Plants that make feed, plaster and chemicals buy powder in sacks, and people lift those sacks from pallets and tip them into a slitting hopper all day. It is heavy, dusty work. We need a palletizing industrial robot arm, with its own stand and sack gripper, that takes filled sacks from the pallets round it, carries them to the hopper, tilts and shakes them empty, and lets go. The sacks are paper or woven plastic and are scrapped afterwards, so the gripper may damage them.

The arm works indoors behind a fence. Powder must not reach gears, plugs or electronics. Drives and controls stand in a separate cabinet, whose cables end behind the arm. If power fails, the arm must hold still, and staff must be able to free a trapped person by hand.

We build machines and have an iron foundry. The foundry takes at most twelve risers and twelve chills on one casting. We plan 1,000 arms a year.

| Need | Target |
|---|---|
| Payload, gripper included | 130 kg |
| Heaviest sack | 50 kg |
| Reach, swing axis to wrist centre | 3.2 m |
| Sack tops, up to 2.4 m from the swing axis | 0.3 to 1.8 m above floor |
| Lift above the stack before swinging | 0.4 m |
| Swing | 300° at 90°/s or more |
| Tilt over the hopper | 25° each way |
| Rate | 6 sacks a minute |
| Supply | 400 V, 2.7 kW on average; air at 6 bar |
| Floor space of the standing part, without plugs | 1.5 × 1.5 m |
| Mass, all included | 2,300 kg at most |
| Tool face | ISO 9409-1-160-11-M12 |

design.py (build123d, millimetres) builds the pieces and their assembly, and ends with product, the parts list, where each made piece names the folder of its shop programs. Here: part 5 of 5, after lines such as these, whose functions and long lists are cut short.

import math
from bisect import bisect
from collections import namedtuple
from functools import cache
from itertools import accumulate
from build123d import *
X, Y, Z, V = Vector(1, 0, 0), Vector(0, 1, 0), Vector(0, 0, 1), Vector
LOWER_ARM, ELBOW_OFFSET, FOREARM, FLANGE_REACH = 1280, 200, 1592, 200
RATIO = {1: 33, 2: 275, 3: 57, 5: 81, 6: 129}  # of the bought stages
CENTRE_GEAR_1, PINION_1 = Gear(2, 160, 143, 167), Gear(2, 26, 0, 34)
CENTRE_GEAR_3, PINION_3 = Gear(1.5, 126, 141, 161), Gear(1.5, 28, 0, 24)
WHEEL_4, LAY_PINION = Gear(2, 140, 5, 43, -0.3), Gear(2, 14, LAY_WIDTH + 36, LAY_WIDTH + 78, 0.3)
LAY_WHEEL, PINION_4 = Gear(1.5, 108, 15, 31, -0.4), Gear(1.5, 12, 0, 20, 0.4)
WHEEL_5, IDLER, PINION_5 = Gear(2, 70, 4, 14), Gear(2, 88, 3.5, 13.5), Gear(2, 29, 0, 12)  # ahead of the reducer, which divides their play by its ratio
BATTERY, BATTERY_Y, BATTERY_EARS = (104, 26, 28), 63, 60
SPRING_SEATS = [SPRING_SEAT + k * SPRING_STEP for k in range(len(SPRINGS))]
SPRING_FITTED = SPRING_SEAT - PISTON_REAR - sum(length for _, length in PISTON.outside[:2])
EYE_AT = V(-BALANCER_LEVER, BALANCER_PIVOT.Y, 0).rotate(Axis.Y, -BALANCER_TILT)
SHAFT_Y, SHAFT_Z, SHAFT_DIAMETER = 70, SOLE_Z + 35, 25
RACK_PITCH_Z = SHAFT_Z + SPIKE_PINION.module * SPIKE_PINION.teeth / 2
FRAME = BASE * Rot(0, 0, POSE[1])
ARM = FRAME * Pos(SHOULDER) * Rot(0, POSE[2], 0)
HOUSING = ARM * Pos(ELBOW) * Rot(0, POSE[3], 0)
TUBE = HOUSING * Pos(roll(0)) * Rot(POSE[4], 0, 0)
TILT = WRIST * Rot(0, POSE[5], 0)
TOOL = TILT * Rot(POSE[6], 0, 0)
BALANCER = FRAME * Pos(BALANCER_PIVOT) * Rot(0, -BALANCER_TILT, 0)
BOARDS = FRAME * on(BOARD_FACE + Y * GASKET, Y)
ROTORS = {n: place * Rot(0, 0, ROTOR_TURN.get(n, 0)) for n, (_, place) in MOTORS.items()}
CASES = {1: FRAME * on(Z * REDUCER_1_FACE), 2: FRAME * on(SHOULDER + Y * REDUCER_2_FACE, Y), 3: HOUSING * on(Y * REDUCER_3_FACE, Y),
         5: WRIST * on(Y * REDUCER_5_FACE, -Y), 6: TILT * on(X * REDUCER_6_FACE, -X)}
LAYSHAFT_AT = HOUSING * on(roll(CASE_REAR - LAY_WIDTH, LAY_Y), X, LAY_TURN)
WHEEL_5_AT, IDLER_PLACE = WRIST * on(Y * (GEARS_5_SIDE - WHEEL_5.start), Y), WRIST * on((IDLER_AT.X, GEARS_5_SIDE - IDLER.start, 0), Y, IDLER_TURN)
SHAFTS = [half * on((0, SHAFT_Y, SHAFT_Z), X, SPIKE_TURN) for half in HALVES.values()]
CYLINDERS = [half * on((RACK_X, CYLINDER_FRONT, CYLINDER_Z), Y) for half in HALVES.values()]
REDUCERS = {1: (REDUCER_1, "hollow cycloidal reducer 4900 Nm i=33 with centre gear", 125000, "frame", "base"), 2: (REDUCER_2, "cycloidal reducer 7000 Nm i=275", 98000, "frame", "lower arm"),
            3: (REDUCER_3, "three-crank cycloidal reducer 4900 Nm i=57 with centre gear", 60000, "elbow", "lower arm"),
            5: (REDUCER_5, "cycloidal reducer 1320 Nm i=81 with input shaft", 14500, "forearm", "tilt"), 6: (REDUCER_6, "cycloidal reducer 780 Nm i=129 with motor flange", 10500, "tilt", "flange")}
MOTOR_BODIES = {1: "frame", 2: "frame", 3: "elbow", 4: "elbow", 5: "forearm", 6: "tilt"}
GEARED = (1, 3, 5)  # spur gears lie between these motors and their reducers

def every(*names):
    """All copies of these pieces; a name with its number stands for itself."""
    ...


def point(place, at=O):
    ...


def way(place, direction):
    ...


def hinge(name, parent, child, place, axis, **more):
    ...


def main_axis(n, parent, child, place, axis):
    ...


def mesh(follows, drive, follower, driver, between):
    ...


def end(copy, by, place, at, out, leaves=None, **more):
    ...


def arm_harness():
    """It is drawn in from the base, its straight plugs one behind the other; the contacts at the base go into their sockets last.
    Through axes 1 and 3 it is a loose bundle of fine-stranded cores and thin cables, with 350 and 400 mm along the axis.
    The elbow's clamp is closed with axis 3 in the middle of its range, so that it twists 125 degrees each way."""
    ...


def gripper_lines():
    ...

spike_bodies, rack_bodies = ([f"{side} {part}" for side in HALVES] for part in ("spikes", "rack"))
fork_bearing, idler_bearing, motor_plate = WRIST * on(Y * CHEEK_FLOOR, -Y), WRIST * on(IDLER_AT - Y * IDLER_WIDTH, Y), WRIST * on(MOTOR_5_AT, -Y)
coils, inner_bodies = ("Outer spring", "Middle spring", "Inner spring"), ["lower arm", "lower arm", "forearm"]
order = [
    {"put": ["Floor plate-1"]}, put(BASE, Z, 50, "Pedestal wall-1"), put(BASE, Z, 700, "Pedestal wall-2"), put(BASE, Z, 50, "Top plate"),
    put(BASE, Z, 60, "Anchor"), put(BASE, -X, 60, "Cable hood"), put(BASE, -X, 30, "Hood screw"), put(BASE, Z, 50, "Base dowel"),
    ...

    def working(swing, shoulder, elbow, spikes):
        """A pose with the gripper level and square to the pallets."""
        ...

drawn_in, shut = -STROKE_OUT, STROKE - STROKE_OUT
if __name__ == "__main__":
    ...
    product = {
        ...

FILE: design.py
        "joints": [
            main_axis(1, "base", "frame", FRAME, Z), main_axis(2, "frame", "lower arm", ARM, Y), main_axis(3, "lower arm", "elbow", HOUSING, Y),
            main_axis(4, "elbow", "forearm", TUBE, X), main_axis(5, "forearm", "tilt", TILT, Y), main_axis(6, "tilt", "flange", TOOL, X),
            *[hinge(f"rotor {n}", parent, f"rotor {n}", ROTORS[n], Z) for n, parent in MOTOR_BODIES.items()],
            *[hinge(f"input {n}", REDUCERS[n][3], f"input {n}", WHEEL_5_AT if n == 5 else CASES[n], Z) for n in GEARED],
            hinge("layshaft", "elbow", "layshaft", LAYSHAFT_AT, Z), hinge("idler", "forearm", "idler", idler_bearing, Z),
            hinge("balancer", "frame", "balancer", BALANCER, Y, range=[-16, 16]),
            hinge("piston", "balancer", "piston", BALANCER, X, type="slide", range=[0, 189]),
            *[hinge(name, "flange", name, place, Z, type="slide", range=[drawn_in, shut]) for name, place in zip(rack_bodies, CYLINDERS)],
            *[hinge(name, "flange", name, place, Z) for name, place in zip(spike_bodies, SHAFTS)]],
        "loops": [{"between": ["piston", "lower arm"], "at": point(ARM, EYE_AT), "axis": way(ARM, Y)}],
        # Each spring lies between shell and piston, and is counted with the shell
        "springs": [{"copy": copy, "from": ["balancer", point(BALANCER, X * seat)], "to": ["piston", point(BALANCER, X * (seat - SPRING_FITTED))]}
                    for copy, seat in zip(every(*coils), SPRING_SEATS)],
        "stops": [{"joint": name, "at": end, "between": [f"Cylinder rod-{k}", f"Cylinder barrel-{k}"]} for k, name in enumerate(rack_bodies, 1) for end in (drawn_in, shut)],
        "couples": [
            *[{"follows": f"input {n}" if n in GEARED else f"rotor {n}", "drive": f"axis {n}", "ratio": RATIO[n], "unit": True,
               "between": [f"Reducer {n} input gear-1", f"Reducer {n} carrier-1"]} for n in REDUCERS],
            mesh("rotor 1", "input 1", PINION_1, CENTRE_GEAR_1, ["Pinion 1-1", "Reducer 1 input gear-1"]),
            mesh("rotor 3", "input 3", PINION_3, CENTRE_GEAR_3, ["Pinion 3-1", "Reducer 3 input gear-1"]),
            mesh("layshaft", "axis 4", LAY_PINION, WHEEL_4, ["Layshaft-1", "Wheel 4-1"]),
            mesh("rotor 4", "layshaft", PINION_4, LAY_WHEEL, ["Pinion 4-1", "Lay wheel-1"]),
            mesh("idler", "input 5", IDLER, WHEEL_5, ["Idler-1", "Wheel 5-1"]),
            mesh("rotor 5", "idler", PINION_5, IDLER, ["Pinion 5-1", "Idler-1"]),
            *[{"follows": spikes, "drive": rack, "ratio": -math.degrees(1 / (RACK_PITCH_Z - SHAFT_Z)), "between": [f"Spike pinion-{k}", f"Rack-{k}"]}
              for k, (spikes, rack) in enumerate(zip(spike_bodies, rack_bodies), 1)]],
        # Rated torque: motor x ratio x 0.8 (cycloidal reducers) to 0.92 (spur gears), and no more than the reducer bears.
        # With its balancer and the full payload 300 out from the flange, axis 2 has at most 5830 Nm to hold.
        "drives": [
            *[{"joint": f"axis {n}", "by": [f"{size} motor stator-{k}", f"{size} motor rotor-{k}"], "rated": rated, "peak": peak, "speed": speed, "brake": True}
              for n, size, k, rated, peak, speed in ((1, "Large", 1, 4900, 12000, 100), (2, "Large", 2, 7000, 17500, 90), (3, "Elbow", 1, 4900, 12000, 90),
                                                     (4, "Roll", 1, 1320, 3000, 170), (5, "Bend", 1, 1320, 2400, 120), (6, "Turn", 1, 650, 1500, 190))],
            *[{"joint": name, "by": [f"Cylinder barrel-{k}", f"Cylinder rod-{k}"], "rated": 630, "peak": 750, "speed": 150} for k, name in enumerate(rack_bodies, 1)]],
        # The payload includes the gripper
        "tools": [{"on": "Tool flange-1", "at": point(TOOL, X * FLANGE_REACH), "payload_kg": 130}],
        # The controller stands in a cabinet of its own; its stop circuit cuts the drives and lets the brakes fall in.
        # Rails: 400 V from the cabinet's six drives, 3.5 to 10 A each, by the power socket and 600 V cores to each motor's power plug;
        #   24 V, 3.6 A (LIFT) by the power socket to the brake board, and by a pair from there to each brake, in the power plug too;
        #   24 V, 1.6 A (RELEASE) for the six buttons, live only while the cabinet's key switch is turned, which also cuts the drives;
        #   SENSE tells the cabinet of any brake that is live without LIFT;
        #   24 V, 0.5 A with RS-485 by the signal socket to the measuring board, which reads each motor's resolver and thermistor by its feedback plug;
        #   7.2 V from the battery for processor and exciter, which go on counting turns; 24 V, 0.5 A with CAN by the tool socket and the swivel to valves and camera.
        "harnesses": [arm_harness(), *gripper_lines(), {
            "name": "Battery lead", "after": "Battery screw-1", "runs": [["battery", 80, "board"]],
            "ends": {"battery": end("Battery-1", "lead", BOARDS, (BATTERY[0] / 2 - 20, BATTERY_Y, -BATTERY[2]), -Z), "board": {"board": "Measuring board-1", "ref": "J4"}},
            "wires": [["BATTERY", "battery.1", "board.1", "AWG24 red", 0.05], ["GND", "battery.2", "board.2", "AWG24 black", 0.05]]}],
        "order": order,
        "show": [{"move": working(135, 15, -15, drawn_in), "seconds": 1.6}, {"move": working(135, 40, 8, drawn_in), "seconds": 0.8},
                 {"move": working(135, 40, 8, shut), "seconds": 0.4}, {"move": working(135, 15, -15, shut), "seconds": 0.8},
                 {"move": working(-40, -10, 15, shut), "seconds": 2}, {"move": {"axis 4": 25, "axis 5": -40}, "seconds": 0.4},
                 {"move": {"axis 4": -25, "axis 5": 0}, "seconds": 0.5}, {"move": working(0, 0, 0, drawn_in), "seconds": 0.8}],
        "stands": False,
        # The anchors are bonded into the floor, and a fence keeps people out of reach
        "mounted": every("Floor plate", "Anchor"),
        # 1405 kg of arm, and an estimate of 585 kg for the pedestal and 40 kg for the gripper
        "spec": {"grams": 2030000, "volts": 400, "watts": 2700},
    }
